Hello,

We are a small firm building machines that finish coated boards. Next year we want to sell each with an enclosed gantry loading robot cell that has its own infeed, about five cells a year. The first must be at a customer's soon, so we can't wait for tooling or pay for it. Each cell may cost us up to EUR 30,000 to build.

The boards are smooth and flat, 1,120 x 520 mm, 8 to 14 mm thick and 5 kg at most. They arrive one at a time from the left, short edge first, on an infeed 1.0 to 1.3 m above the floor, and they never lie quite straight. The cell must lay one on our machine every 15 seconds, within 3 mm sideways.

Our machine stands in front. Its bed is 910 mm high, and the whole board must end up at least 120 mm clear of the cell's front posts. Clamps on the bed mean that the board has to be lifted 400 mm above it. The space over the first 800 mm of the bed is free, but nothing may stand on the floor there.

Cell and infeed together must fit an area of 3 x 3 m with the controls folded in, and stay under a 3.3 m ceiling even when moving. Our forklift takes 850 kg. Workshops have 400 V three-phase with neutral at 16 A and air at 6 bar.

People work beside it. Opening a door must stop all motion. A fence with a two-channel gate switch already closes off the front of our machine. The operator needs a stop button at the infeed and another on controls that can be swung to where he stands.

Regards

**Design reasoning**

**What the email asks of the machine**

The board's centre has to move about 860 mm forwards, from inside the cell to beyond the front posts. The bridge, lift, gripper and board together come to about 110 kg, of which the lift raises about 48 kg (both estimates). The hard cases are an emergency stop at full speed and the head fully lowered in front of the posts.

**Getting the board out in front**

1. *Two beams overhang the front by 630 mm.* Front legs would stand where nothing may stand, and a telescopic arm would need another axis. With the head out, the moving weight hangs about 230 mm ahead of the posts. That is 540 N x 230 mm = 124 N m per beam, or 3 to 4 MPa in a 50 x 100 x 5 mm tube. Strength doesn't set the wall: at 5 mm it takes M5 threads directly. Posts and rails have 3 mm walls, which saves weight, and get rivet nuts.

2. *The rail seats are poured.* Milling a welded frame this long is dear for five a year. Each 2,400 mm rail lies on a 4 mm epoxy bed, cast under a levelled master bar on a welded steel pad. This serves the cost aim.

3. *Toothed belts drive the bridge.* At 1 m/s a 20 mm ball screw with 20 mm lead would turn at 3,000 rpm, and 2 m of it would whirl long before that. Two 25 mm belts, joined by a cross shaft, pull both ends of the bridge together. The motor stays on the frame.
   - Speed: 3,000 rpm / 8 x 160 mm a turn = 1.0 m/s.
   - Needed: 110 kg x 2 m/s² plus about 30 N friction = 250 N.
   - Available: 2.4 N m x 8 x 0.9 / 25.5 mm = 678 N, which I rate at 670 N.
   - Peak, limited by the drive: 1,200 N, or 30.6 N m at the pulleys. The gearbox bears 50 N m and its coupling 60 N m.
   - Emergency stop: 1,200 N / 110 kg = 10.9 m/s², so 46 mm. The limit sensors trip 5 mm past the stroke and the buffers stand 59 mm past it, which leaves 8 mm, or 8 ms for the controls to react. Both beams have a buffer at each end, since a crash against one beam only would twist the bridge.

**Straightening the board without another axis**

4. *The table registers it.* A camera and a cross axis could correct each board, but they cost more than two stops and a cylinder. The board drops off the belts onto the table, and a pusher with a working stroke of 145 mm drives it into two flared corner stops. They leave 2 mm on each side. A 16 mm cylinder at 6 bar gives 120 N; friction at 0.6 takes 5 x 9.81 x 0.6 = 29 N. Its 5/3 valve has a closed centre, because a 5/2 valve couldn't hold the pusher part-way when a door opens. The board then lies 20 mm clear of each post.

5. *The infeed is a separate stand.* Six round belts run at 1,141 mm height. A 90 rpm gearmotor and 60 mm pitch diameter give 0.28 m/s.

**Lifting and holding**

6. *A 20 x 10 mm ball screw lifts the head 505 mm.* An air cylinder stops easily at two heights, but table, bed and clearance are three. The slide needs 48 kg x 9.81 = 471 N; the 400 W motor gives 1.27 N m x 2π x 0.9 / 10 mm = 718 N. The screw can run back under load, so the motor has a spring brake.

7. *Two hollow rods guide it, 40 mm outside and 26 mm inside.* A solid 30 mm rod weighs almost the same but bends 2.6 times as far, and has no room for the gripper's air line and cable. Both run inside these rods.

8. *Twelve 30 mm cups hold the board.* They pull 12 x 24 = 288 N against 49 N of weight. Each sits on a sprung stem with 15 mm stroke, which takes up uneven heights. One ejector serves the six outer cups and the other the inner six, so either alone needs only 49 / 6 = 8 N a cup. With one ejector for each side, a failure would leave three inner cups that need 28 N each and have 24 N. The vacuum alarm stops the cell at the normal 2 m/s²: six cups leave 6 x 24 - 49 = 95 N of contact force, so this stop needs a friction of 10 / 95 = 0.11, and an emergency stop would need 55 / 95 = 0.58.

9. *The bridge is three 60 x 60 x 4 mm aluminium tubes.* The lift loads two of them with about 650 N. Over 1,210 mm each sags about 0.4 mm, the same all along the stroke. A 30-litre air receiver rides on the bridge near the ejectors, at the price of 12 kg.

**People, controls and lines**

10. *Panels, clear panes and two sliding doors close the sides and the rear.* The doors, both stop buttons and the fence's gate feed a two-channel safety relay. It orders a quick stop and cuts the pusher valve's coils at once, and 0.3 s later removes power and closes both spring brakes. The cabinet hangs on the left side behind the infeed, so it adds no floor area. The pendant's boom folds along the doors.

11. *Two energy chains carry the moving lines,* one along the left beam and one behind the lift. Pendant cables pass the pivot in a slack loop.

**Making it: no dies or moulds**

- Frame and infeed stand: S235 tube, sawn and drilled, welded, painted. Table, liner and infeed deck have 3 mm play on each side for weld scatter.
- Panels, covers, cabinet: DC01 sheet, laser cut, folded where needed, powder coated; panels and covers have 6.5 mm holes for their M5 screws.
- Panes: laser-cut acrylic. Door frames: stock aluminium profile.
- Bridge tubes, gripper tubes and crossbars: sawn aluminium, drilled in a jig, anodised.
- Lift housing, yokes, pulley housings: milled aluminium. The two bearing seats of a pulley housing are bored in one pass.
- Axles: turned C45.
- Bought: rails, ball screw, rods, bushes, belts, motors, gearbox, chains, cups, receiver, electrics.

**Assembly**

1. Weld, drill and paint the frame; set rivet nuts and feet; fit liner and panels.
2. Pour the beds; fit rails, carriages, belt channels, pulleys and drive.
3. Build the lift on the bench with its two bridge tubes. The rods go into their bushes before the housing is bolted up.
4. Set the bridge on its carriages; clamp the belts; fit bottom yoke, gripper and table.
5. Add receiver, chains, cabinet, covers, doors and pendant; dock the infeed.

For service, jack screws at the front tension the main belts, and a window in the screw's bearing housing gives access to lock nut and coupling.

**Check against the email**

- Board 5 kg: met in lifting, with 288 N of holding force against 49 N and 718 N of drive force against 471 N. Grip in an emergency stop isn't shown until the friction is measured.
- 120 mm clear of the posts: met, 150 mm at full stroke.
- 800 mm of free space over the bed: met, the board reaches 670 mm ahead of the posts, and 670 + 59 + 56 = 785 mm even with the buffers pressed flat. On the floor only the front feet reach ahead of the posts, by 5 mm, so the bed must begin beyond them.
- 400 mm above the bed: met, 472 mm under a 14 mm board.
- 3 mm sideways: the stops leave 2 mm; the whole move is to be tested.
- 15 s: to be tested. Running a board in takes 1,120 / 283 = 4 s, and with every move in turn I estimate 14 s for the cycle.
- Infeed height: met, 1,141 mm.
- 3 x 3 m: met, at most 2.55 m each way, if the infeed's tunnel adds no more than 0.45 m; to be checked once its length is known.
- Ceiling 3.3 m: met, 2.97 m with the lift raised.
- 850 kg: about 700 kg estimated; to be weighed.
- 400 V and 16 A: met in steady running, at about 7 A. Short peaks may reach 20 A, so the supply's breaker is to be tested with them.
- 6 bar: met for the pusher, 120 N against 29 N; the ejectors' air use is still to be worked out.
- Doors stop all motion: missed as long as the doors don't lock, since a hand can reach the board before it stops. Bridge, lift, infeed and pusher are wired to stop; their stopping times are to be tested.
- Two stop buttons: met, one on the infeed and one on the pendant, whose boom swings 90 degrees.
- EUR 30,000: not costed; the parts must be priced before release. Poured beds, stock sections, laser-cut sheet and the pusher in place of an axis serve it.

**Weak spots**

- The doors aren't locked while the cell runs, so safety rests on the short stop. That is too long: in 0.09 s a hand moves 150 mm, and the board passes nearer the doors. They need switches that stay locked until all motion ends. Still to be worked out are a bolt for each door, a mount that bears a hard pull (each switch now hangs on two M4 screws) and a release that waits for the slowest axis. Reach through the infeed opening must be assessed too. A fixed tunnel round the belts and the pusher below them must bar it, its length to be worked out from ISO 13857. Its roof must clear the board's tail, which rises as far as the front drops, up to 251 mm.
- In an emergency stop the board needs 55 N of grip from 239 N of contact force, so it slips below a friction of 0.23. Friction must be measured on coated boards; without a clear margin, the cups must be larger.
- Bridge and chain move above the side and rear guards, which end at about 2.21 m or lower, so a raised hand can reach them. ISO 13857 asks for 2.5 m at low risk and 2.7 m at high risk; the guards must be made higher to bar this.
- The belts run 251 mm above the table, and the board tips and drops that far. Whether this marks its coating is to be tested.
- The pusher valve's closed centre keeps air in the cylinder even when the supply is vented, so the pusher can jump with up to 120 N when a jammed board is freed. The valve needs a hand override within reach from outside the tunnel, to be pressed with the supply vented before anyone clears a jam.

Door locks, tunnel and higher guards aren't in the model below yet. They must be, and the friction measured, before the first cell is released.

design.py (build123d, millimetres) builds the pieces and their assembly, and ends with product, the parts list, where each made piece names the folder of its shop programs. Part 1 of 6:

FILE: design.py
"""Gantry loading robot cell: a belt-driven bridge on two overhead beams, a ball-screw lift with a suction head, and a belt feed."""

import math
from functools import cache

from build123d import *


# ---- Frame
HALF, LENGTH, OVERHANG = 630, 1800, 630
TUBE_W, TUBE_H, WALL, BEAM_WALL = 50, 100, 3, 5
POST_X, INNER = HALF - TUBE_W / 2, HALF - TUBE_W
POST_Y = (TUBE_H / 2, LENGTH - TUBE_H / 2)
END_Y = (TUBE_W / 2, LENGTH - TUBE_W / 2)
MID_Y, UPRIGHT_Y, SEAM_Y = LENGTH / 2, 965, 727
CROSS_Y = (450, 900, 1350)
FLOOR_GAP, FOOT_T, CAP_T, REAR_STOP_T = 100, 16, 3, 10
BASE_Z, TABLE_Z, BEAM_Z = FLOOR_GAP + FOOT_T, 880, 2030
BEAM_MID, BEAM_TOP = BEAM_Z + TUBE_H / 2, BEAM_Z + TUBE_H
BASE_MID, TABLE_MID = BASE_Z + TUBE_H / 2, TABLE_Z - TUBE_H / 2
RECESS_Z = (BASE_Z + TUBE_H, TABLE_Z - TUBE_H)
VENT, EARTH_BOSS_H = 3.5, 8

# ---- Table, panels and guards
SHEET, PLATE, PANE = 1.5, 2, 5
SHEET_EDGE = 0.3  # metal blanks that aren't tumbled have their cut edges broken so far by hand, on both faces; drawn square
PANEL_HOLE, PANE_HOLE, PANE_ROOM = 6.5, 7, 1.5  # room for the welded frame's scatter and the acrylic's growth
TABLE_T, TABLE_SCREW_X, COUNTERSINK = 10, (-500, 500), 2.24  # ISO 10642 head, in diameters
FRAME_PLAY = 3  # each side of the table, the liner and the feed deck, for the welded frames' scatter and the paint
LINER_W, LINER_DEEP, LINER_LIP, LINER_SCREW = 1090, 390, 65, 35
LINER_X = (-520, -260, 0, 260, 520)
PANEL_LOW, PANEL_Y, PANEL_SCREW_Y = 135, (36, 1778), (150, 650, 800, 1225, 1650)
FINGER_HOLE = (165, 707)
TRACK_Y = [POST_Y[0] + k * (POST_Y[1] - POST_Y[0]) / 8 for k in range(9)]
TOP_TRACK_Y = [y for y in TRACK_Y if y != MID_Y]  # none behind the pendant's pivot, where no key reaches
TRACK_SPAN, TRACK_W, TRACK_H, TRACK_FLOOR, TRACK_SCREW = (30, 1840), 30, 36, 22.5, 11
TRACK_X, TRACK_Z, GROOVE_X = HALF + SHEET, (855, 2086), (8.25, 21.75)
LOW_SCREW_Z, TOP_SCREW_Z = TRACK_Z[0] + TRACK_SCREW, TRACK_Z[1] - TRACK_SCREW
GROOVE_Z, GLIDE_T, GLIDE_INSET, GLIDE_PEG = TRACK_Z[0] + TRACK_FLOOR, 2, 60, 5.5
DOOR_W, DOOR_H, DOOR_T, DOOR_Y, DOOR_Z = 895, 1181, 10, (85, 905), GROOVE_Z + GLIDE_T
DOOR_RAIL, DOOR_STILE, DOOR_WALL, GLAZING, DOOR_PLAY = 25, 40, 2, 12, 1  # the side play takes up the welded frame's scatter; the tracks are set to the doors' height in their screw holes
DOOR_EDGE, STILE_WEB, DOOR_RUN, DOOR_STOP_R = 3, 8, 750, 4.25  # either door stops a hand's room short of the front door's handle
DOOR_STOPS = list(zip(2 * GROOVE_X, [y - DOOR_STOP_R for y in (DOOR_Y[0], DOOR_Y[1] - DOOR_RUN)] + [y + DOOR_W + DOOR_STOP_R for y in (DOOR_Y[0] + DOOR_RUN, DOOR_Y[1])]))
CORNER_SCREW_Y, GLIDE_Y = [(y, DOOR_W - y) for y in (DOOR_STILE - GLAZING - STILE_WEB / 2, GLIDE_INSET)]
STILE_MID, TAG_D, TAG_Z = (DOOR_EDGE + DOOR_STILE - GLAZING - STILE_WEB) / 2, 12, TOP_SCREW_Z - 54
DOOR_SWITCH_Y, DOOR_SWITCH_PITCH = (DOOR_Y[0] + STILE_MID, DOOR_Y[1] + DOOR_W - STILE_MID), 22
HANDLE_Z, HANDLE_PITCH, HANDLE_ACCESS = 1537, 100, 9
GUARD_Z, GUARD_Y = (960, 1280, 1620, 1960), (MID_Y - 25, MID_Y + 25)
LEFT_PANE_Z, SILL_LEG, SILL_T, SILL_Y = (1240, 2025), 60, TABLE_T, TRACK_Y[1:4]
REAR_PANE_HALF, REAR_PANE_X, REAR_PANE_Z = 532, (-450, -150, 150, 450), (860, 2048)
COVER_LINE = [(0, 2045), (0, 2102), (57, 2116), (57, 2210)]
COVER_SEAM, COVER_SCREW_Y = -15, (-580, -360, -140)
SPLITTER_Y, SPLITTER_Z, SPLITTER_PITCH = -9, 2078, 46

# ---- Traverse
TRAVERSE = (-985, 615)  # the limit sensors trip 5 further; the bridge brakes from full speed in 46 more, and the buffers stand 59 further
PAD_W, PAD_T, BED_T, BED_LIP, RAIL_W = 30, 8, 4, 3, 20
RAIL_L, RAIL_Y, RAIL_Z, RAIL_H, RAIL_PITCH, RAIL_SINK = 2400, 580, BEAM_TOP + PAD_T + BED_T, 17.5, 60, 8.5  # size 20 profile rail
RAIL_HOLES = [RAIL_PITCH * (k + 0.5) - RAIL_L / 2 for k in range(RAIL_L // RAIL_PITCH)]
BLOCK_H, BLOCK_HOLES, BLOCK_Y = 30, (32, 36), (600, 960)
BUFFER_Z, STOP_T, CHEEK_T, STOP_SCREW_Y, STOP_SCREW_Z = 2188, 15, 10, -610, (2055, 2105)
BELT_X, BELT_Z, IDLER_Y, DRIVE_Y = 528, 2163, -170, 1840
BELT_W, BELT_PITCH, BELT_BACK, BELT_LAND, BELT_TOOTH, PULLEY_TEETH = 25, 5, 1.17, 0.57, 2, 32  # HTD 5M
PULLEY_R = PULLEY_TEETH * BELT_PITCH / math.tau
CHANNEL_W, CHANNEL_H, CHANNEL_T, CHANNEL_Z, CHANNEL_Y = 80, 100, 4, 2066, (-125, LENGTH - TUBE_W)
IDLER_BLOCK_Y, IDLER_CLAMP_Y, IDLER_HOLES, IDLER_PLAY, JACK_Y = (-215, -55), -88, (40, 36), 8, -45
BRACKET_W, BRACKET_LEG, BRACKET_T, BRACKET_SCREW_Z, BRACKET_PITCH = 80, 90, 8, 1990, 44
HOUSING, HOUSING_Z, HOUSING_HOLES, HOUSING_SINK = 80, (BEAM_TOP - BELT_Z, 31), (57, 62), 22
FORK_W, FORK_BACK, FORK_FLOOR, FORK_R = 34, -34, -29, 10
BEARING, CLIP_GROOVE, CLIP_SLOT = (20, 42, 12), 44.5, 1.85  # 6004, DIN 472
CLIP_X, AXLE_D, AXLE_GROOVE, AXLE_SLOT = FORK_W / 2 + BEARING[2], BEARING[0] + 0.01, 19, 1.3  # k6, DIN 471
AXLE_END, AXLE_IN, AXLE_OUT, PULLEY_BORE, SLIP, BEARING_FLOAT = 34, 75, 85, 24, 0.02, 0.15
KEY_L, FEED_KEY, AXLE_KEY = 28, (6, 6, 3.5), (8, 7, 4)  # DIN 6885: width, height and depth in the shaft
FOOT_BLOCK, DRAW_PITCH, DRAW_Z = (71, 80, 60), 36, 30
FOOT_BLOCK_Z, CLEAT_T, CLEAT_SCREW, IDLER_PLATE_T = CHANNEL_Z + CHANNEL_T, 6, 30, 4
BELL_W, BELL_L, BELL_HOLES, BELL_BORE, BELL_NECK, BELL_FLOOR, SPIGOT_H = 78, 83, 40, 67, 30, 10, 3
GEAR_COUPLING, GEAR_COUPLING_Z = (55, 58), AXLE_OUT + 1 - HOUSING / 2
HOOD_Y, HOOD_Z = (1765, DRIVE_Y + HOUSING / 2), (FOOT_BLOCK_Z, BELT_Z + HOUSING_Z[1] + 2)
GEARBOX_L, GEARBOX_PILOT, GEAR_RATIO = 100, 70, 8
BIG_SERVO = dict(size=80, pilot=70, circle=90, screw=6, shaft=19, out=35, length=110)  # 750 W
SMALL_SERVO = dict(size=60, pilot=50, circle=70, screw=5, shaft=14, out=30, length=90)  # 400 W
BIG_HOLES, SMALL_HOLES = BIG_SERVO["circle"] / math.sqrt(2), SMALL_SERVO["circle"] / math.sqrt(2)
SERVO_FLANGE, BRAKE_L, ENCODER_L = 8, 35, 25
SENSOR_T, SENSOR_DROP, SENSOR_PITCH = 4, 36, 24
HOME_Y, HOME_Z, LIMIT_Y, LIMIT_Z = 310, 2222, (-40, 1680), 2184

# ---- Bridge
END_PLATE_W, END_PLATE_T, END_PLATE_Y, END_PLATE_Z, END_PLATE_SINK = 70, 28, (470, 1060), RAIL_Z + BLOCK_H, 8
BRIDGE_Z, BRIDGE_TUBE, BRIDGE_WALL, BRIDGE_HALF, BRIDGE_BOLTS = END_PLATE_Z + END_PLATE_T, 60, 4, 640, 36
BRIDGE_TOP, BRIDGE_Y = BRIDGE_Z + BRIDGE_TUBE, (510, 710, 870)
ARM_Y, ARM_L, ARM_W, ARM_T, ARM_HOLES, ARM_DROP = 1005, 110, 44, 10, (36, 90), round(BRIDGE_Z - BELT_Z - PULLEY_R - BELT_BACK, 2)
CLAMP_Y, CLAMP_HOLES = 27.5, (34, 32)
FLAG_X, FLAG_PITCH, FLAG_T = 25, 36, 4
TANK_D, TANK_L, TANK_DISH, TANK_AT, TANK_BOLTS = 270, 640, 85, (415, 665, 2400), 80
TOW_X, TOW_T, TOW_SCREW_X = -505, 4, (-480, -450)
JUNCTION_X, JUNCTION_PITCH = -420, 136

# ---- Lift
LIFT, LIFT_Y, LEAD, CUSHION_T = (-5, 500), 790, 10, 6  # stroke and lead
OVERTRAVEL, LIFT_BRAKING = 16, 10  # from each end of the stroke to its cushion, and from each end sensor to it
ROD_D, ROD_BORE, ROD_X, ROD_Z, ROD_SEAT = 40, 26, 225, (1185, 2350), 5
LIFT_HOUSING, LIFT_POCKET, LIFT_POCKET_R = (600, 140, 95), (550, 104, 70), 15
LIFT_Z, TIE_X, TIE_Y = BRIDGE_Z - LIFT_HOUSING[2], (-275, -150, 150, 275), 61
BUSH_D, BUSH_L, BUSH_FLANGE, BUSH_T, BUSH_HOLES = 60, 80, 96, 13, 78 / math.sqrt(2)  # LMF40
NUT_D, NUT_HOLES = 36, 47 / math.sqrt(2)  # DIN 69051 nut
BUSH_PLATE, BUSH_WINDOW, WINDOW_R = (*LIFT_HOUSING[:2], 15), (112, 82), 10
BUSH_TOP, LONG_DOWEL, LONG_DOWEL_PITCH = BRIDGE_TOP + BUSH_PLATE[2], 10, 575
TOP_YOKE, TOP_YOKE_Z, YOKE_WINDOW, PINCH_X, PINCH_GRIP, SLIT = (544, 84, 35), BUSH_TOP + BUSH_T + CUSHION_T + OVERTRAVEL - LIFT[0], 68, 33, 25, 2
LANTERN, LANTERN_HOLES, LANTERN_BORE, LANTERN_LAND, CAP_HOLES, BEARING_CAP_T = (100, 70, 95), (86, 50), 38, 28, 46, 6
SCREW_BEARING, SCREW_TOP = (15, 32, 9), TOP_YOKE_Z - LANTERN[2]  # 7002 and 6002
CAP_GAP = 0.5  # the fixed bearings stand so far out of the lantern, and the cap clamps their outer rings, its screws at 1.2 N m
NUT_SPACER, TAIL_FLOAT, LANTERN_WINDOW, LANTERN_WINDOW_AT = 9, 1, (32, 60), (0, -8, 56)
LOW_YOKE, YOKE_POCKET, YOKE_POCKET_X, HOSE_HOLE = (570, 100, 35), (130, 76, 25), 130, 24
LOW_YOKE_TOP = ROD_Z[0] + ROD_SEAT
LOW_YOKE_Z, TAIL_BEARING_Z = LOW_YOKE_TOP - LOW_YOKE[2], LOW_YOKE_TOP - TAIL_FLOAT - SCREW_BEARING[2]
ROD_CLAMP_X, ROD_CLAMP_W, ROD_CLAMP_H, ROD_CLAMP_SCREW, ROD_PINCH_Z = (-30, 46), 70, 50, (-19, 25), (13, 37)
MOUNT, MOUNT_HOLES, MOUNT_BORE, MOUNT_SINK, DOWEL_X = 100, 80, 64, 9, 42
LIFT_SENSOR_X, LIFT_COUPLING_Z, COLLAR_UP = -100, 60, LIFT_Z - BUSH_T - CUSHION_T

# ---- Gripper
STEM_X, STEM_Y, CUP_Z, STEM_STROKE = (-215, -90, 90, 215), (490, 575, 660), 913, 15
SLEEVE_Z, PLUNGER_FOOT, PLUNGER_HEAD, SPRING_D, SPRING_WIRE = (983, 1050), 14, 12, 15, 1
BAR_W, BAR_H, BAR_TOP, BAR_Y, BAR_HALF, FRONT_BAR_HALF = 20, 30, 1025, (532.5, 617.5, 1080), 300, 390
STEM_BAR_T, SIDE_BAR, SIDE_X, SIDE_Y, REAR_BAR_X = 6, 40, 280, (518, 1100), (-180, 180)
HEAD_Z, HEAD_T, HEAD_HALF, HEAD_Y, HEAD_BOLT_Y = BAR_TOP + SIDE_BAR, 8, 322, (690, 850), (770, 830)
HEAD_TOP = HEAD_Z + HEAD_T
SKIRT_Z, SKIRT_T, SKIRT_X = 915, 3, (-240, 0, 240)
EJECTOR_Y, EJECTOR_H, EJECTOR_PITCH = 714, 92, 64
MANIFOLD_X, MANIFOLD_PITCH, PORT_Y = 357, 46, (-45, -27, -9, 9, 27, 45)
FILTER_AT, FILTER_PITCH = (-25, 575), 36

# ---- Energy chains
LINK, LINK_H, LINK_W, LINKS, LINK_BEND, LINK_SWING = 50, 35, 90, 27, 27.5, (-29, 1.5)
SHELF_Z, SHELF_W, SHELF_Y, SHELF_SCREW_Y = 2141, 130, (-OVERHANG, 1150), (-560, -150, 260, 670, 1080)
ANCHOR_H, ANCHOR_PITCH, LANE_PITCH = 19, 56, 14
CHAIN_X, CHAIN_FIXED, CHAIN_TOWED = -695, (378, SHELF_Z + ANCHOR_H), (BRIDGE_Y[1] - LINK, 2389)
LIFT_LINKS, LIFT_CHAIN_Y, LIFT_FIXED, LIFT_TOWED = 14, 960, (170, 2490), (-40, 2320)  # the lift's chain hangs behind the bridge; x and z of its end pins
MAST_X, MAST_T, MAST_Y, MAST_SCREWS = LIFT_FIXED[0] + ANCHOR_H, 3, 866, [(x, BRIDGE_Y[2] + 12) for x in (215, 255)]
YOKE_ARM_X, YOKE_ARM, YOKE_ARM_T = LIFT_TOWED[0] - ANCHOR_H, 40, 4
YOKE_ARM_SCREWS = [(YOKE_ARM_X - 24, y) for y in (-28, 28)]

# ---- Cabinet, in its own axes: x toward the cell's front, y up, z toward its door
CABINET_W, CABINET_H, CABINET_D, CABINET_LIP, CABINET_DOOR = 630, 850, 350, 25, 18
CABINET_AT = (-HALF - PLATE, 1300, 1560)
CABINET_BOLTS, EARTH_BOLT = [(x, y) for x in (-275, 275) for y in (-115, 315)], (-220, 315)
MAIN_SWITCH, LOCK_X, HINGE_Y, HINGE_D = (-40, 223), 270, (-280, 280), 12
BACKPLATE_Z, BACKPLATE_T = SHEET + 6.8, 4
DIN_Y, DIN_SCREW_X, DRIVE_X, DRIVE_PITCH, RESISTOR_X = (220, -270), (-220, 0, 220), (-140, -20), 170, -230
ROOF_GLANDS = [(x + 10, z) for x in DRIVE_X for z in (230, 270)] + [(x, 50) for x in (-60, -92, -124, -156, -188)] + [(-15, 80), (-25, 45)]
FLOOR_GLANDS, PLUG_D, AIR_PLUG_D, DOOR_BOND = [(56, 30), (125, 30), (162, 30), (90, 30)], 64, 17, (-230, 200)
AIR_UNIT_X, AIR_UNIT_Y, AIR_UNIT_PITCH, AIR_PORT_PITCH, AIR_PORT_Z = -280, 1768, 100, 30, 1975
AIR_PORT_X, GROMMET_HOLE = [AIR_UNIT_X + k * AIR_PORT_PITCH for k in (-1, 0, 1)], 18
AIR_PORTS = [(x, AIR_PORT_Z) for x in AIR_PORT_X] + [(AIR_PORT_X[0], AIR_PORT_Z - AIR_PORT_PITCH)]  # to the bridge, lead, air in, to the pusher

# ---- Pendant
PIVOT_X, PIVOT_Y, PIVOT_Z, PIVOT_W, PIVOT_H, PIN_D = 710, 915, 2088, 50, 115, 30
SWING, SWING_RANGE, SWING_STOP_R, SWING_PIN_D, SWING_PLATE_T, SWING_WASHER_T = 7, 90, 65, 16, 10, 4
PIVOT_CAP_D, PIVOT_CAP_PITCH, PIVOT_CAP_T, LEVER_STUD = 46, 15, 5, 16
BOOM_L, BOOM_W, BOOM_H, BOOM_Z, BOOM_TAIL, BOOM_HOLE = 880, 40, 60, 2045, 36, 150
CABLE_LOOP = [(-55, -35), (80, -35), (90, -50)]  # from the pivot: the pendant's cables pass its block and loop back to the boom, slack over the whole swing
DROP_D, PIN_FOOT, PIN_PLAY = 40, 28, (0.1, 0.2)
PENDANT_W, PENDANT_H, PENDANT_D, PENDANT_Z, PENDANT_TURN = 345, 270, 70, 1522, 58
SOCKET_D, SOCKET_BORE, SOCKET_H, SOCKET_WINDOW, SPIGOT_BORE, BRACE_T = 50, 32, 40, (13, 26.5), 14, 8
SOCKET_Z, SPIGOT_D = PENDANT_Z + PENDANT_H / 2, SOCKET_BORE - 0.1
SWIVEL_RANGE = math.degrees(math.atan2(SPIGOT_D / 2, SOCKET_WINDOW[1] - SOCKET_H / 2))
SCREEN, SCREEN_Y, SCREEN_CUT, BUTTON_Y, BUTTON_X, TOGGLE_X, BUTTON_HOLE = (162, 107), 22, (216, 141), -88, (-128, -83, 83, 128), (-30, 30), 22.3
PENDANT_SCREWS, SPACER_FLATS, GRIP_PITCH = [(-136, 95), (136, 95)], 12, 240

# ---- Feed unit
FEED_X, FEED_Y, FEED_L, FEED_W, FEED_TOP, FEED_LOW = -1110, 455, 730, 820, 1120, 80
LEG_W, LEG_T, FEED_WALL, FEED_FOOT_T, SEAT_T = 80, 40, 2.5, 16, 15
LEG_X, LEG_Y = (FEED_L - LEG_W) / 2, (FEED_W - LEG_T) / 2
PILLOW_H, PILLOW_PITCH, GRUB_Z = 33.3, 95, 13.5  # UCP204
ROLL_Z, ROLL_X, ROLL_D, ROLL_PLAY = 1108, FEED_L / 2 + SEAT_T + PILLOW_H, 20, 0.04
LANES, SHEAVE_D, SHEAVE_PITCH_D, SHEAVE_W, SHEAVE_HUB, CORD = (-240, -137, -36, 36, 137, 240), 64, 60, 20, (36, 14), 6
FEED_TEETH, FEED_BELT_W, FEED_CENTRES, FEED_SLANT, FEED_PULLEY_Y, FEED_SHAFT_END = 32, 15, 320, 30, 435, 453  # the belt runs just outside the rear bearing
WORM_FACE, WORM_PILOT, WORM_HOLES, MOTOR_PLATE_T, MOTOR_PLATE_RUN, MOTOR_SCREW_X = 54, 50, 48, 5, 10, (170, 245)  # size 030 flanged worm gearbox
WORM_X, WORM_Y, WORM_Z = ROLL_X - FEED_CENTRES * math.cos(math.radians(FEED_SLANT)), FEED_W / 2 - WORM_FACE, ROLL_Z - FEED_CENTRES * math.sin(math.radians(FEED_SLANT))
MOTOR_SCREWS = [(x, FEED_TOP - LEG_W / 2) for x in MOTOR_SCREW_X] + [(LEG_X, GUARD_Z[0])]
BEARER_Z, FEED_BOND_Z = 993, 820
DECK_Z, DECK_SCREW_X = ROLL_Z + (SHEAVE_PITCH_D - CORD) / 2 - 0.5, (-250, 0, 250)
GUIDE_Y, GUIDE_H, GUIDE_SCREW_X, GATE_W, GATE_T, GATE_SPACER = 275, 30, (-280, 130), 50, 6, 20
STATION_Y, STATION_X, STATION_PITCH = -325, (-75, 265), 40
HANGER_X, HANGER_Z, HANGER_T, HANGER_PITCH, INVERTER_Z, INVERTER_Y = -160, 1060, 4, 70, 967, (70, 140)
STRAP_T, PART_SENSOR_X, BEARER_X, BEARER_MID = 3, 41, (FEED_L - LEG_T) / 2, BEARER_Z + LEG_W / 2
BELT_GUARD, STANDOFF_H, STANDOFFS = (FEED_CENTRES + 80, 86), 40, [(s * (FEED_CENTRES / 2 + 27), s * 30) for s in (-1, 1)]

# ---- Register: the blank drops flat on the table, and a pusher drives it into two corner stops, midway between the posts
BLANK_L, BLANK_W, BLANK_PLAY, FLARE = 1120, 520, 2, (40, 20)
BLANK_STOP_T, BLANK_STOP_SCREWS = 10, [(x, 32) for x in (-36, 0)]
PUSHER_X, PUSHER_Z, PUSHER_H, PUSHER_T, PUSHER_HOLES, PUSHER_STROKE = -705, 910, 36, 5, (50, 16), 150
CYLINDER_X, CYLINDER_W, CYLINDER_H, CYLINDER_BORE, CYLINDER_RODS = (-201, -18), 64, 33, 16, 40
CYLINDER_SCREWS = [(x, y) for x in (-162, -52) for y in (-11, 11)]
PUSHER_BRACKET_L, PUSHER_BRACKET_W, PUSHER_BRACKET_PITCH = 135, 250, 300

# ---- Fasteners: pitch, clearance hole, counterbore, cap head, hexagon key, nut across flats, nut height
THREAD = {4: (0.7, 4.5, 8, 7, 3, 7, 3.2), 5: (0.8, 5.5, 9.5, 8.5, 4, 8, 4.7), 6: (1, 6.6, 11, 10, 5, 10, 5.2),
          8: (1.25, 9, 14, 13, 6, 13, 6.8), 10: (1.5, 11, 18, 16, 8, 16, 8.4)}
CLEAR = {d: row[1] for d, row in THREAD.items()}
RIVET_HOLE, SLEEVE_D = {5: 7, 6: 9, 8: 11}, 12  # rivet nuts in thin walls, and sleeves round bolts through tubes
G8, G4 = 9.73, 13.16  # G1/8 and G1/4 pipe threads
LEAD_IN, PILOT_PLAY, PRESS, DOWEL, DOWEL_DEEP = 0.5, 0.04, 0.02, 6, 12  # pressed seats are N7
DOWEL_SLOT = (DOWEL + 2, DOWEL + PILOT_PLAY, DOWEL_DEEP + 1)  # length, width and depth

X, Y, Z = Vector(1, 0, 0), Vector(0, 1, 0), Vector(0, 0, 1)
ORIGIN, SIDES, CUT = [(0, 0, 0)], (-1, 1), Mode.SUBTRACT
LOW = (Align.CENTER, Align.CENTER, Align.MIN)


# ======== Features

def facing(spots, way):
    """Places at the spots, each with its z axis along way."""
    return [Location(Plane(spot, x_dir=Y if abs(way.X) > 0.9 else X, z_dir=way)) for spot in spots]


def pair(pitch, middle=0):
    return (middle - pitch / 2, middle + pitch / 2)


def four(pitch, z, x=0, y=0):
    """A pattern of four holes at height z; pitch is one size or two."""
    a, b = pitch if isinstance(pitch, tuple) else (pitch, pitch)
    return [(u, v, z) for u in pair(a, x) for v in pair(b, y)]


def block(x, y, z, mode=Mode.ADD):
    """A box; each size is (from, to), or a width about zero."""
    spans = [sorted(s) if isinstance(s, tuple) else pair(s) for s in (x, y, z)]
    with Locations(tuple((a + b) / 2 for a, b in spans)):
        Box(*(b - a for a, b in spans), mode=mode)


def bosses(spots, way, d, length, mode=Mode.ADD):
    with Locations(*facing(spots, way)):
        Cylinder(d / 2, length, align=LOW, mode=mode)


def holes(spots, way, d, depth):
    bosses(spots, way, d, depth, CUT)


def tapped(spots, way, d, depth):
    """Blind threads, drilled three pitches deeper."""
    holes(spots, way, d, depth)
    holes(spots, way, round(d - THREAD[d][0], 1), depth + 3 * THREAD[d][0])


def dowelled(spots, way, d):
    """Blind reamed holes, drilled 2 deeper."""
    holes(spots, way, d, DOWEL_DEEP)
    holes(spots, way, round(d - 0.2, 1), DOWEL_DEEP + 2)


def counterbored(spots, way, d, depth, sink):
    holes(spots, way, CLEAR[d], depth)
    holes(spots, way, THREAD[d][2], sink)


def seats(spots, way, d, depth):
    """Bored seats with a lead-in."""
    holes(spots, way, d, depth)
    with Locations(*facing(spots, way)):
        Cone(d / 2 + LEAD_IN, d / 2, LEAD_IN, align=LOW, mode=CUT)


def nut_holes(spots, way, d, wall=WALL):
    """For rivet nuts, whose small heads lie flush in the chamfer."""
    seats(spots, way, RIVET_HOLE[d], wall)


def across(way, at):
    """The sketch plane square to an axis: (y, z) for X, (x, z) for Y, (x, y) for Z."""
    return Plane.YZ.offset(at) if way.X else Plane.XZ.offset(-at) if way.Y else Plane.XY.offset(at)


def rounded(way, w, h, r, span, middle=(0, 0), mode=Mode.ADD):
    with BuildSketch(across(way, span[0])) as outline:
        with Locations(middle):
            RectangleRounded(w, h, r)
    extrude(outline.sketch, span[1] - span[0], dir=way, mode=mode)


def hexagon(flats, span, mode=Mode.ADD):
    with BuildSketch(across(Z, span[0])) as outline:
        RegularPolygon(flats / 2, 6, major_radius=False)
    extrude(outline.sketch, span[1] - span[0], dir=Z, mode=mode)


def tube(way, w, h, wall, span):
    """Rectangular hollow section, 2 mm radius inside."""
    with BuildSketch(across(way, span[0])) as outline:
        RectangleRounded(w, h, wall + 2)
        RectangleRounded(w - 2 * wall, h - 2 * wall, 2, mode=CUT)
    extrude(outline.sketch, span[1] - span[0], dir=way)


def turned(*outline, mode=Mode.ADD):
    """A body of revolution about z, from (diameter, z) corners."""
    with BuildSketch(Plane.XZ) as half:
        Polygon(*[(d / 2, z) for d, z in outline], align=None)
    revolve(half.sketch, Axis.Z, mode=mode)


def folded(way, line, t, span):
    """Sheet of thickness t whose middle follows the line, bent with an inside radius of t."""
    corners = [Vector(p) for p in line]
    normals = [Z.cross((b - a).normalized()) for a, b in zip(corners, corners[1:])]
    mitres = [(a + b) / (1 + a.dot(b)) * t / 2 for a, b in zip(normals[:1] + normals, normals + normals[-1:])]
    with BuildSketch() as outline:
        Polygon(*[p - m for p, m in zip(corners, mitres)], *[p + m for p, m in zip(corners, mitres)][::-1], align=None)
        for k in range(1, len(corners) - 1):
            inward = mitres[k] * math.copysign(1, normals[k - 1].cross(normals[k]).Z)
            for corner, radius in ((corners[k] + inward, t), (corners[k] - inward, 2 * t)):
                fillet(outline.vertices().sort_by_distance(corner)[0], radius)
    extrude(across(way, span[0]) * outline.sketch, span[1] - span[0], dir=way)


def tray(w, h, face, rim):
    """A sheet at z = face, its four sides folded down to z = rim."""
    for way, a, b in ((Y, w, h), (X, h, w)):
        left, right = pair(a - SHEET)
        folded(way, [(left, rim), (left, face - SHEET / 2), (right, face - SHEET / 2), (right, rim)], SHEET, pair(b - 4 * SHEET))


# ======== Welded frame. Posts have their origin on the floor, beams at the front posts, rails in their middle.

def post(guard_heights):
    with BuildPart() as part:
        tube(Z, TUBE_W, TUBE_H, WALL, (BASE_Z, BEAM_Z))
        nut_holes([(TUBE_W / 2, y, BRACKET_SCREW_Z) for y in pair(BRACKET_PITCH)], -X, 6)
        nut_holes([(-TUBE_W / 2, 0, z) for z in (LOW_SCREW_Z, *guard_heights)], X, 5)
    return part.part


def make_left_post():
    return post(GUARD_Z)


def make_right_post():
    return post(())


def make_middle_post():
    with BuildPart() as part:
        tube(Z, TUBE_W, TUBE_H, WALL, (TABLE_Z, BEAM_Z))
        for y, heights in zip(GUARD_Y, (GUARD_Z[1:], GUARD_Z)):
            nut_holes([(-TUBE_W / 2, y - MID_Y, z) for z in heights], X, 5)
    return part.part


def make_earth_boss():  # welded on; its face at z = 0 and its thread are masked from the paint
    with BuildPart() as part:
        bosses(ORIGIN, -Z, 16, EARTH_BOSS_H)
        holes(ORIGIN, -Z, 6, EARTH_BOSS_H)
    return part.part


def upright(span):
    with BuildPart() as part:
        tube(Z, TUBE_W, TUBE_W, WALL, span)
        holes([(0, TUBE_W / 2, span[0] + 40)], -Y, VENT, WALL)
    return part.part


def make_door_upright():
    return upright((TABLE_Z, BEAM_Z))


def make_panel_upright():
    return upright(RECESS_Z)


def make_side_table_rail():
    with BuildPart() as part:
        tube(Y, TUBE_W, TUBE_H, WALL, pair(LENGTH - 2 * TUBE_H))
        nut_holes([(-TUBE_W / 2, y - MID_Y, LOW_SCREW_Z - TABLE_MID) for y in TRACK_Y[1:-1]], X, 5)
    return part.part


def make_side_base_rail():
    with BuildPart() as part:
        tube(Y, TUBE_W, TUBE_H, WALL, pair(LENGTH - 2 * TUBE_H))
        nut_holes([(-TUBE_W / 2, y - MID_Y, 0) for y in PANEL_SCREW_Y], X, 5)
    return part.part


def end_rail(under_table, pane_holes=()):
    with BuildPart() as part:
        tube(X, TUBE_W, TUBE_H, WALL, (-INNER, INNER))
        spots = [(x, LINER_SCREW - TUBE_H / 2) for x in LINER_X] + [(x, REAR_PANE_Z[0] - TABLE_MID) for x in pane_holes]
        nut_holes([(x, -TUBE_W / 2, z) for x, z in spots], Y, 5)
        if under_table:
            nut_holes([(x, 0, TUBE_H / 2) for x in TABLE_SCREW_X], -Z, 6)
    return part.part


def make_front_table_rail():
    return end_rail(True)


def make_rear_table_rail():
    return end_rail(True, REAR_PANE_X)


def make_end_base_rail():
    return end_rail(False)


def make_cross_member():
    with BuildPart() as part:
        tube(X, TUBE_W, TUBE_W, WALL, (-INNER, INNER))
        nut_holes([(x, 0, TUBE_W / 2) for x in TABLE_SCREW_X], -Z, 6)
    return part.part


def make_left_beam():
    with BuildPart() as part:
        tube(Y, TUBE_W, TUBE_H, BEAM_WALL, (CAP_T - OVERHANG, LENGTH - REAR_STOP_T))
        nut_holes([(TUBE_W / 2, STOP_SCREW_Y, z - BEAM_MID) for z in STOP_SCREW_Z], -X, 8, BEAM_WALL)
        holes([(-TUBE_W / 2, y, TOP_SCREW_Z - BEAM_MID) for y in SHELF_SCREW_Y], X, 5, BEAM_WALL)
    return part.part


def make_right_beam():
    with BuildPart() as part:
        tube(Y, TUBE_W, TUBE_H, BEAM_WALL, (CAP_T - OVERHANG, LENGTH - REAR_STOP_T))
        nut_holes([(-TUBE_W / 2, STOP_SCREW_Y, z - BEAM_MID) for z in STOP_SCREW_Z], X, 8, BEAM_WALL)
        holes([(TUBE_W / 2, y, TOP_SCREW_Z - BEAM_MID) for y in (*COVER_SCREW_Y, *TOP_TRACK_Y)], -X, 5, BEAM_WALL)
        holes([(TUBE_W / 2, y, SPLITTER_Z - BEAM_MID) for y in pair(SPLITTER_PITCH, SPLITTER_Y)], -X, 4, BEAM_WALL)
    return part.part


def make_rear_tie():
    with BuildPart() as part:
        tube(X, TUBE_W, TUBE_H, BEAM_WALL, (-INNER, INNER))
        holes([(x, TUBE_W / 2, REAR_PANE_Z[1] - BEAM_MID) for x in REAR_PANE_X], -Y, 5, BEAM_WALL)
        holes([(x, TUBE_W / 2, FOOT_BLOCK_Z + DRAW_Z - BEAM_MID) for s in SIDES for x in pair(DRAW_PITCH, s * BELT_X)], -Y, SLEEVE_D + 0.2, TUBE_W)
        holes([(x, AIR_UNIT_Y - END_Y[1], -TUBE_H / 2) for x in pair(AIR_UNIT_PITCH, AIR_UNIT_X)], Z, 5, BEAM_WALL)
    return part.part


def make_beam_cap():
    with BuildPart() as part:
        rounded(Y, TUBE_W, TUBE_H, BEAM_WALL + 2, (0, CAP_T))
    return part.part


def make_rear_stop():  # closes the beam and carries a buffer
    with BuildPart() as part:
        high = BUFFER_Z + 24 - BEAM_Z
        rounded(Y, TUBE_W, high, BEAM_WALL + 2, (-REAR_STOP_T, 0), (0, high / 2))
        holes([(0, 0, BUFFER_Z - BEAM_Z)], -Y, 8, REAR_STOP_T)
    return part.part


def make_rail_pad():
    with BuildPart() as part:
        block(PAD_W, RAIL_L, (0, PAD_T))
        holes([(0, y, PAD_T) for y in RAIL_HOLES], -Z, 5, PAD_T)
    return part.part


# The rails' seats are cast on the welded frame under two master bars, set level and parallel to 0.02; the lip is the rail's reference edge.
def make_rail_bed():  # the frame is too long for the mill
    with BuildPart() as part:
        block(PAD_W, RAIL_L, (-BED_T, 0))
        block((-PAD_W / 2, -RAIL_W / 2), RAIL_L, (0, BED_LIP))
        holes([(0, y, 0) for y in RAIL_HOLES], -Z, CLEAR[5], BED_T)
    return part.part


def make_foot_plate():
    with BuildPart() as part:
        block(TUBE_W, TUBE_H, (0, FOOT_T))
        holes(ORIGIN, Z, 16, FOOT_T)
    return part.part


def make_levelling_foot():
    with BuildPart() as part:
        turned((0, 0), (110, 0), (110, 5), (96, 11), (40, 17), (16, 18), (16, 134), (14, 135), (0, 135))
        hexagon(19, (18, 27))
    return part.part


# ======== Table, panels and guards. Flat panels have their origin on the floor at the cell's front.

def make_table_top():
    with BuildPart() as part:
        rounded(Z, 2 * (INNER - FRAME_PLAY), LENGTH, 3, (0, TABLE_T))
        with Locations(*[(x, y - MID_Y, TABLE_T) for x in TABLE_SCREW_X for y in (*END_Y, *CROSS_Y)]):
            CounterSinkHole(CLEAR[6] / 2, 6 * COUNTERSINK / 2, counter_sink_angle=90)
        holes([(BLANK_L / 2 + x, FEED_Y + s * (BLANK_W / 2 + BLANK_PLAY + y) - MID_Y, 0) for s in SIDES for x, y in BLANK_STOP_SCREWS], Z, 5, TABLE_T)
    return part.part


def make_liner_shelf():  # turned over, it is also the recess's roof
    with BuildPart() as part:
        folded(X, [(-SHEET / 2, -LINER_LIP - FRAME_PLAY), (-SHEET / 2, SHEET / 2), (LINER_DEEP + 4, SHEET / 2)], SHEET, pair(LINER_W + 8))
        holes([(x, 0, -LINER_SCREW - FRAME_PLAY) for x in LINER_X], -Y, PANEL_HOLE, SHEET)
    return part.part


def make_liner_wall():
    with BuildPart() as part:
        left, right = pair(LINER_W)
        folded(Z, [(left, 2), (left, LINER_DEEP), (right, LINER_DEEP), (right, 2)], SHEET, (0, RECESS_Z[1] - RECESS_Z[0] - 2 * (SHEET + FRAME_PLAY)))
    return part.part


def flat_panel(way, width, height, t, spots, hole=PANEL_HOLE):
    """A panel from 0 to t along way, with M5 clearance holes at those of the spots that lie on it."""
    rounded(way, width[1] - width[0], height[1] - height[0], 3, (0, t), (sum(width) / 2, sum(height) / 2))
    holes([across(way, 0).from_local_coords((u, v)) for u, v in spots if width[0] < u < width[1]], way, hole, t)


SIDE_PANEL_SPOTS = [(y, LOW_SCREW_Z) for y in TRACK_Y] + [(y, BASE_MID) for y in PANEL_SCREW_Y]
SILL_SPOTS = [(y, LOW_SCREW_Z) for y in SILL_Y]
END_PANEL_SPOTS = [(x, z) for x in LINER_X for z in (RECESS_Z[0] - LINER_SCREW, RECESS_Z[1] + LINER_SCREW)]
LEFT_PANE_SPOTS = [(y, z) for y in (POST_Y[0], GUARD_Y[0]) for z in GUARD_Z[1:]]
TALL_PANEL_SPOTS = [(y, z) for y in (GUARD_Y[1], POST_Y[1]) for z in GUARD_Z]
REAR_PANE_SPOTS = [(x, z) for x in REAR_PANE_X for z in REAR_PANE_Z]


def make_short_panel():
    with BuildPart() as part:
        flat_panel(X, (PANEL_Y[0], SEAM_Y - 3), (PANEL_LOW, TABLE_Z), SHEET, SIDE_PANEL_SPOTS)
        holes([(0, *FINGER_HOLE)], X, 22, SHEET)
    return part.part


def make_long_panel():
    with BuildPart() as part:
        flat_panel(X, (SEAM_Y + 3, PANEL_Y[1]), (PANEL_LOW, TABLE_Z), SHEET, SIDE_PANEL_SPOTS)
    return part.part


def make_rear_panel():
    with BuildPart() as part:
        flat_panel(Y, (-POST_X, POST_X), (PANEL_LOW, TABLE_MID + 5), SHEET, END_PANEL_SPOTS)
    return part.part


def make_tall_panel():
    with BuildPart() as part:
        flat_panel(X, (MID_Y + 2, PANEL_Y[1]), (TABLE_Z + 2, BEAM_Z), PLATE, TALL_PANEL_SPOTS)
        holes([(0, CABINET_AT[1] - x, CABINET_AT[2] + y) for x, y in (*CABINET_BOLTS, EARTH_BOLT)], X, CLEAR[8], PLATE)
    return part.part


def make_left_pane():  # blanks pass in under it
    with BuildPart() as part:
        flat_panel(X, (POST_Y[0] - 25, MID_Y - 2), LEFT_PANE_Z, PANE, LEFT_PANE_SPOTS, PANE_HOLE)
    return part.part


def make_rear_pane():
    with BuildPart() as part:
        flat_panel(Y, pair(2 * REAR_PANE_HALF), (REAR_PANE_Z[0] - 18, REAR_PANE_Z[1] + 18), PANE, REAR_PANE_SPOTS, PANE_HOLE)
        holes([(x, 0, z) for x, z in AIR_PORTS], Y, GROMMET_HOLE, PANE)
    return part.part


def make_sill():  # a steel angle, flush with the table, on which the blank's tail lands; origin at its heel
    span = (TUBE_H + 6, MID_Y - TUBE_H / 2 - 6)
    with BuildPart() as part:
        block((0, SILL_LEG), span, (-SILL_T, 0))
        block((0, SILL_T), span, (-SILL_LEG, 0))
        holes([(0, y, z - TABLE_Z - SILL_T) for y, z in SILL_SPOTS], X, PANEL_HOLE, SILL_T)
    return part.part


def make_blank_stop():  # origin in its corner; turned over, it serves the other side
    back, mouth, wide = INNER - FRAME_PLAY - BLANK_L / 2, -10 - FLARE[0], FLARE[1] + 24
    with BuildPart() as part:
        with BuildSketch() as flat:
            Polygon((0, -50), (back, -50), (back, wide), (mouth, wide), (mouth, FLARE[1]), (-10, 0), (0, 0), align=None)
            fillet(flat.vertices(), 1.5)
        extrude(amount=BLANK_STOP_T / 2, both=True)
        holes([(*p, -BLANK_STOP_T / 2) for p in BLANK_STOP_SCREWS], Z, CLEAR[5], BLANK_STOP_T)
    return part.part


def track(up, screws):
    """The two-groove track of a stock sliding-door system, whose grooves open upward (1) or downward (-1)."""
    block((0, TRACK_W), TRACK_SPAN, (0, up * TRACK_H))
    for x in GROOVE_X:
        block(pair(DOOR_T + DOOR_PLAY, x), TRACK_SPAN, (up * TRACK_FLOOR, up * TRACK_H), CUT)
    holes([(0, y, up * TRACK_SCREW) for y in screws], X, PANEL_HOLE, TRACK_W)


def make_bottom_track():
    with BuildPart() as part:
        track(1, TRACK_Y)
        tapped([(*p, TRACK_FLOOR) for p in DOOR_STOPS], -Z, 5, 12)
    return part.part


def make_top_track():
    with BuildPart() as part:
        track(-1, TOP_TRACK_Y)
        tapped([(TRACK_W, y, -TRACK_SCREW) for at in DOOR_SWITCH_Y for y in pair(DOOR_SWITCH_PITCH, at)], -X, 4, 10)
    return part.part


def glazing_bar(way, deep, web, length):
    """That system's hollow edge profile, with a groove for the pane behind a web."""
    with BuildSketch(across(way, 0)) as outline:
        Rectangle(DOOR_T, deep, align=(Align.CENTER, Align.MIN))
        with Locations((0, deep - GLAZING / 2)):
            Rectangle(PANE + 0.2, GLAZING, mode=CUT)
        with Locations((0, DOOR_EDGE)):
            Rectangle(DOOR_T - 2 * DOOR_WALL, deep - GLAZING - web - DOOR_EDGE, align=(Align.CENTER, Align.MIN), mode=CUT)
    extrude(outline.sketch, length, dir=way)


def make_door_rail():
    with BuildPart() as part:
        glazing_bar(Y, DOOR_RAIL, DOOR_WALL, DOOR_W)
        with Locations(*facing([(0, y, 0) for y in CORNER_SCREW_Y], -Z)):
            CounterSinkHole(CLEAR[4] / 2, 4 * COUNTERSINK / 2, counter_sink_angle=90)
        holes([(0, y, 0) for y in GLIDE_Y], Z, GLIDE_PEG, DOOR_EDGE)
    return part.part


def make_stile():
    length = DOOR_H - 2 * DOOR_RAIL
    with BuildPart() as part:
        glazing_bar(Z, DOOR_STILE, STILE_WEB, length)
        for z, way in ((0, Z), (length, -Z)):
            tapped([(0, CORNER_SCREW_Y[0], z)], way, 4, 12)
    return part.part


def closing_stile(out):
    """Takes the handle and the switch's tag on its outer face, which is +x (1) or -x (-1)."""
    with BuildPart() as part:
        add(make_stile())
        screws = [(-out * DOOR_T / 2, STILE_MID, z - DOOR_Z - DOOR_RAIL) for z in pair(HANDLE_PITCH, HANDLE_Z)]
        holes(screws, X * out, CLEAR[4], DOOR_T)
        holes(screws, X * out, HANDLE_ACCESS, DOOR_WALL)
        holes([(out * DOOR_T / 2, STILE_MID, TAG_Z - DOOR_Z - DOOR_RAIL)], X * -out, TAG_D + 0.1, DOOR_WALL)
    return part.part


def make_handle_stile():
    return closing_stile(-1)


def make_pull_stile():
    return closing_stile(1)


def make_door_glide():  # a little wider than the door, so that no metal rubs in the groove
    with BuildPart() as part:
        rounded(Z, DOOR_T + 0.2, 30, 3, (-GLIDE_T, 0))
        bosses(ORIGIN, Z, GLIDE_PEG, 7)
    return part.part


def make_door_pane():  # stands dry in the lower rail's groove, free to grow in the other three
    high = DOOR_H - 2 * (DOOR_RAIL - GLAZING + PANE_ROOM)
    with BuildPart() as part:
        rounded(X, DOOR_W - 2 * (DOOR_STILE - GLAZING + PANE_ROOM), high, 3, pair(PANE), (0, high / 2))
    return part.part


def bar_handle(pitch, high, over):
    with BuildPart() as part:
        bosses([(-pitch / 2 - over, 0, high)], X, 10, pitch + 2 * over)
        bosses([(x, 0, 0) for x in pair(pitch)], Z, 9, high)
        holes([(x, 0, 0) for x in pair(pitch)], Z, 4, 10)
    return part.part


def make_door_switch():
    with BuildPart() as part:
        rounded(X, 36, 72, 3, (0, 13), (0, -28))
        counterbored([(13, y, 0) for y in pair(DOOR_SWITCH_PITCH)], -X, 4, 13, 5)
    return part.part


def rail_cover(span):
    folded(Y, [(x + SHEET / 2, z) for x, z in COVER_LINE], SHEET, span)
    holes([(0, y, TOP_SCREW_Z) for y in (*COVER_SCREW_Y, *TOP_TRACK_Y) if span[0] < y < span[1]], X, PANEL_HOLE, SHEET)


def make_front_cover():
    with BuildPart() as part:
        rail_cover((2 - OVERHANG, COVER_SEAM - 1))
        block((0, SHEET), (-110, COVER_SEAM), (BEAM_Z, 2064), CUT)
        holes([(0, SPLITTER_Y - SPLITTER_PITCH / 2, SPLITTER_Z)], X, CLEAR[4], SHEET)
    return part.part


def make_middle_cover():
    with BuildPart() as part:
        rail_cover((COVER_SEAM + 1, PIVOT_Y - PIVOT_W / 2 - 20))  # the pendant's cable passes beside the pivot
        holes([(0, SPLITTER_Y + SPLITTER_PITCH / 2, SPLITTER_Z)], X, CLEAR[4], SHEET)
        holes([(COVER_LINE[-1][0], y, HOME_Z - SENSOR_DROP) for y in pair(SENSOR_PITCH, HOME_Y)], X, CLEAR[4], SHEET)
    return part.part


def make_rear_cover():
    with BuildPart() as part:
        rail_cover((PIVOT_Y + PIVOT_W / 2 + 6, LENGTH))
    return part.part


def make_sensor_splitter():
    with BuildPart() as part:
        rounded(X, 70, 38, 4, (0, 24))
        bosses([(24, y, 0) for y in pair(18)], X, 13, 8)  # M12 sockets
        counterbored([(24, y, 0) for y in pair(SPLITTER_PITCH)], -X, 4, 24, 6)
    return part.part


def make_air_unit():  # dump valve, filter, regulator, gauge and pressure switch; hangs from z = 0
    with BuildPart() as part:
        block(AIR_UNIT_PITCH + 20, 30, (-4, 0))
        rounded(Z, 76, 50, 6, (-95, -4))
        turned((0, -190), (12, -190), (12, -180), (36, -175), (46, -160), (46, -95), (0, -95))
        bosses([(0, -25, -50)], -Y, 40, 14)
        holes([(x, 0, 0) for x in pair(AIR_UNIT_PITCH)], -Z, CLEAR[5], 4)
    return part.part


# ======== Standard parts

def shank(d, length):
    return [(0, -length), (d - 1, -length), (d, 0.5 - length)]


@cache
def cap_screw(d, length):  # ISO 4762
    head, key = THREAD[d][3:5]
    with BuildPart() as part:
        turned(*shank(d, length), (d, 0), (head, 0), (head, 0.9 * d), (0.9 * head, d), (0, d))
        hexagon(key, (0.45 * d, d), CUT)
    return part.part


@cache
def button_screw(d, length):  # ISO 7380
    with BuildPart() as part:
        turned(*shank(d, length), (d, 0), (1.9 * d, 0), (1.9 * d, 0.08 * d), (1.5 * d, 0.36 * d), (0.8 * d, 0.55 * d), (0, 0.55 * d))
        hexagon(0.6 * d, (0.22 * d, d), CUT)
    return part.part


@cache
def sunk_screw(d, length):  # ISO 10642
    with BuildPart() as part:
        turned(*shank(d, length), (d, d * (1 - COUNTERSINK) / 2), (d * COUNTERSINK, 0), (0, 0))
        hexagon({4: 2.5, 6: 4}[d], (-0.43 * d, 0), CUT)
    return part.part


@cache
def nut(d, flats=None, high=None):
    flats, high = flats or THREAD[d][5], high or THREAD[d][6]
    with BuildPart() as part:
        hexagon(flats, (0, high))
        turned((d, 0), (flats - 0.2, 0), (1.2 * flats, 0.07 * flats), (1.2 * flats, high - 0.07 * flats), (flats - 0.2, high), (d, high), mode=Mode.INTERSECT)
    return part.part


@cache
def ring(bore, d, length):
    with BuildPart() as part:
        turned((bore, 0), (d, 0), (d, length), (bore, length))
    return part.part


def make_head_nut():  # ISO 7040 M6
    with BuildPart() as part:
        add(nut(6))
        turned((6, 5.2), (9.4, 5.2), (8, 7), (6, 7))
    return part.part


def rivet_thread(d, wall):
    return -wall - 1.36 * d, -wall - 0.26 * d


@cache
def rivet_nut(d, wall):  # as set, with its collar behind the wall
    hole, (end, collar) = RIVET_HOLE[d], rivet_thread(d, wall)
    with BuildPart() as part:
        turned((d + 0.6, 0), (hole + 2 * LEAD_IN, 0), (hole, -LEAD_IN), (hole, -wall), (1.35 * hole, -wall), (hole, collar), (hole, end), (d, end), (d, collar), (d + 0.6, collar))
    return part.part


def grommet(bore, hole, wall):
    with BuildPart() as part:
        turned((bore, 1.5), (hole + 2, 1.5), (hole + 2, 0), (hole, 0), (hole, -wall), (hole + 2, -wall), (hole + 2, -wall - 1.5), (bore, -wall - 1.5))
    return part.part


def inner_ring(bore, d, width):
    return ring(bore, bore + 0.32 * (d - bore), width)


def outer_ring(bore, d, width):
    return ring(bore + 0.32 * (d - bore) + 0.6, d, width)


def shaft_circlip(groove, t, lug, back, hole, wide, gap):  # DIN 471
    inner, eye = groove / 2, (gap + wide) / 2
    with BuildPart() as part:
        with BuildSketch() as flat:
            with Locations((0, 0.2 * back)):
                Circle(inner + 0.8 * back)
            with Locations(*[(s * eye, -0.6 * inner) for s in SIDES]):
                Rectangle(wide, inner + lug, align=(Align.CENTER, Align.MAX))
            Circle(inner + lug, mode=Mode.INTERSECT)
            Circle(inner, mode=CUT)
            Rectangle(gap, inner + 2 * lug, align=(Align.CENTER, Align.MAX), mode=CUT)
            fillet(flat.vertices(), 0.15 * back)
            with Locations(*[(s * eye, -math.sqrt((inner + lug - hole) ** 2 - eye ** 2)) for s in SIDES]):
                Circle(hole / 2, mode=CUT)
        extrude(amount=t)
    return part.part

def bore_circlip(groove, t, lug, back, hole, gap):  # DIN 472
    outer, reach, eye = groove / 2, groove / 2 - lug + hole, gap / 2 + hole
    turn = math.asin(eye / reach)
    with BuildPart() as part:
        with BuildSketch() as flat:
            Circle(outer + back)
            with Locations((0, -0.2 * back)):
                Circle(outer - 0.8 * back, mode=CUT)
            with Locations(Rot(0, 0, math.degrees(turn)) * Pos(-gap / 4, -outer)):
                Rectangle(2 * hole + gap / 2, 2 * lug)
            mirror(about=Plane.YZ)
            Circle(outer, mode=Mode.INTERSECT)
            Rectangle(gap, groove, align=(Align.CENTER, Align.MAX), mode=CUT)
            fillet(flat.vertices(), 0.2 * back)
            with Locations(*[(s * eye, -reach * math.cos(turn)) for s in SIDES]):
                Circle(hole / 2, mode=CUT)
        extrude(amount=t)
    return part.part


def clamp_screws(d, length, y, middle=0):
    """Where the lines of a coupling's two clamp screws pass y."""
    return [(0.36 * d, y, z) for z in pair(0.66 * length, middle)]


def coupling(d, length, lower, upper):  # two clamp hubs and a flexible middle
    with BuildPart() as part:
        turned((lower, -length / 2), (d, -length / 2), (d, -4), (d - 5, -4), (d - 5, 4), (d, 4), (d, length / 2), (upper, length / 2), (upper, 0.5), (lower, -0.5))
        holes(clamp_screws(d, length, -d / 2), Y, 0.16 * d, 0.35 * d)  # sockets of its clamp screws
    return part.part


def servo_body(size, span):
    """A length of motor frame with its corners relieved for the screwdriver."""
    block(size, size, span)
    for x, y, _ in four(size, 0):
        rounded(Z, 0.43 * size, 0.43 * size, 4, span, (x, y), CUT)


def servo_stator(size, pilot, circle, screw, shaft, out, length):  # flange at z = 0, shaft toward +z
    with BuildPart() as part:
        servo_body(size, (-length, -SERVO_FLANGE))
        rounded(Z, size, size, 5, (-SERVO_FLANGE, 0))
        bosses(ORIGIN, Z, pilot - PILOT_PLAY, SPIGOT_H)
        block(22, (size / 2, size / 2 + 16), pair(22, 14 - length))  # keyed power plug
        turned((0, 8 - length), (size / 2 + 0.2, 8 - length), (size / 2 + 0.2, -15), (shaft + 0.1, -15), (shaft + 0.1, SPIGOT_H), (0, SPIGOT_H), mode=CUT)
        holes(four(circle / math.sqrt(2), 0), -Z, CLEAR[screw], SERVO_FLANGE)
    return part.part


def servo_rotor(size, shaft, out, length, **_):
    with BuildPart() as part:
        turned((0, 8.1 - length), (size / 2, 8.1 - length), (size / 2, -15.1), (shaft, -15.1), (shaft, out - LEAD_IN), (shaft - 1, out), (0, out))
    return part.part


def servo_encoder(size):
    with BuildPart() as part:
        servo_body(size, (-ENCODER_L, 0))
        chamfer(part.faces().sort_by(Axis.Z)[0].edges(), 2)
        block(18, (size / 2, size / 2 + 14), pair(16, -11))  # keyed signal plug
    return part.part


def servo_brake(size):
    with BuildPart() as part:
        servo_body(size, (-BRAKE_L, 0))
    return part.part


def timing_pulley(teeth, width, bore, length, key, grub=None):  # about x
    tip = teeth * BELT_PITCH / math.tau - BELT_LAND
    with BuildPart() as part:
        with BuildSketch(Plane.YZ):
            Circle(tip)
            with PolarLocations(tip, teeth, 90 + 180 / teeth):
                Polygon((0.5, -2.2), (0.5, 2.2), (-BELT_TOOTH - 0.2, 1), (-BELT_TOOTH - 0.2, -1), align=None, mode=CUT)
        extrude(amount=width / 2 + 1, both=True)
        bosses([(x - 0.75, 0, 0) for x in pair(width + 3.5)], X, 2 * tip + 5, 1.5)
        bosses([(-length / 2, 0, 0)], X, 27, length)
        for s in SIDES:
            seats([(s * length / 2, 0, 0)], X * -s, bore, length)
        block(length, key[0], (0, bore / 2 + key[1] - key[2] + 0.3), CUT)
        if grub:
            holes(ORIGIN, -Z, grub, tip)
    return part.part


def timing_belt(teeth, centres, width):  # round two equal pulleys at y = 0 and y = centres; a cut length is drawn endless
    r = teeth * BELT_PITCH / math.tau
    half = centres + math.pi * r

    def at(s, out):  # s along the pitch line from the top of the first pulley
        if s >= half:
            y, z = at(s - half, out)
            return centres - y, -z
        turn = max(s - centres, 0) / r
        return min(s, centres) + (r + out) * math.sin(turn), (r + out) * math.cos(turn)

    tooth = [(-1.6, 0), (-0.8, BELT_TOOTH), (0.8, BELT_TOOTH), (1.6, 0)]
    inside = [(0, *at((k + 0.5) * BELT_PITCH + u, -BELT_LAND - deep)) for k in range(round(2 * half / BELT_PITCH)) for u, deep in tooth]
    with BuildSketch(Plane.YZ) as back:
        with Locations((centres / 2, 0)):
            SlotCenterToCenter(centres, 2 * (r + BELT_BACK))
    with BuildPart() as part:
        extrude(Face(back.sketch.wire(), [Wire.make_polygon(inside)]), width, dir=X, clean=False)
    return part.part


def keyway(d, at, key):  # DIN 6885, on top of a shaft along x
    with BuildSketch(Plane.XY.offset(d / 2 - key[2])) as slot:
        with Locations((at, 0)):
            SlotOverall(KEY_L, key[0])
    extrude(slot.sketch, key[1], mode=CUT)


@cache
def parallel_key(w, h, deep):  # the shaft's top is z = 0
    with BuildPart() as part:
        with BuildSketch(Plane.XY.offset(-deep)):
            SlotOverall(KEY_L, w)
        extrude(amount=h)
    return part.part


def make_sensor():  # M12, sensing toward -z; its bracket's face is z = 0
    with BuildPart() as part:
        turned((0, -20), (10.5, -20), (10.5, -18), (12, -18), (12, 22), (10, 22), (10, 34), (0, 34))
    return part.part
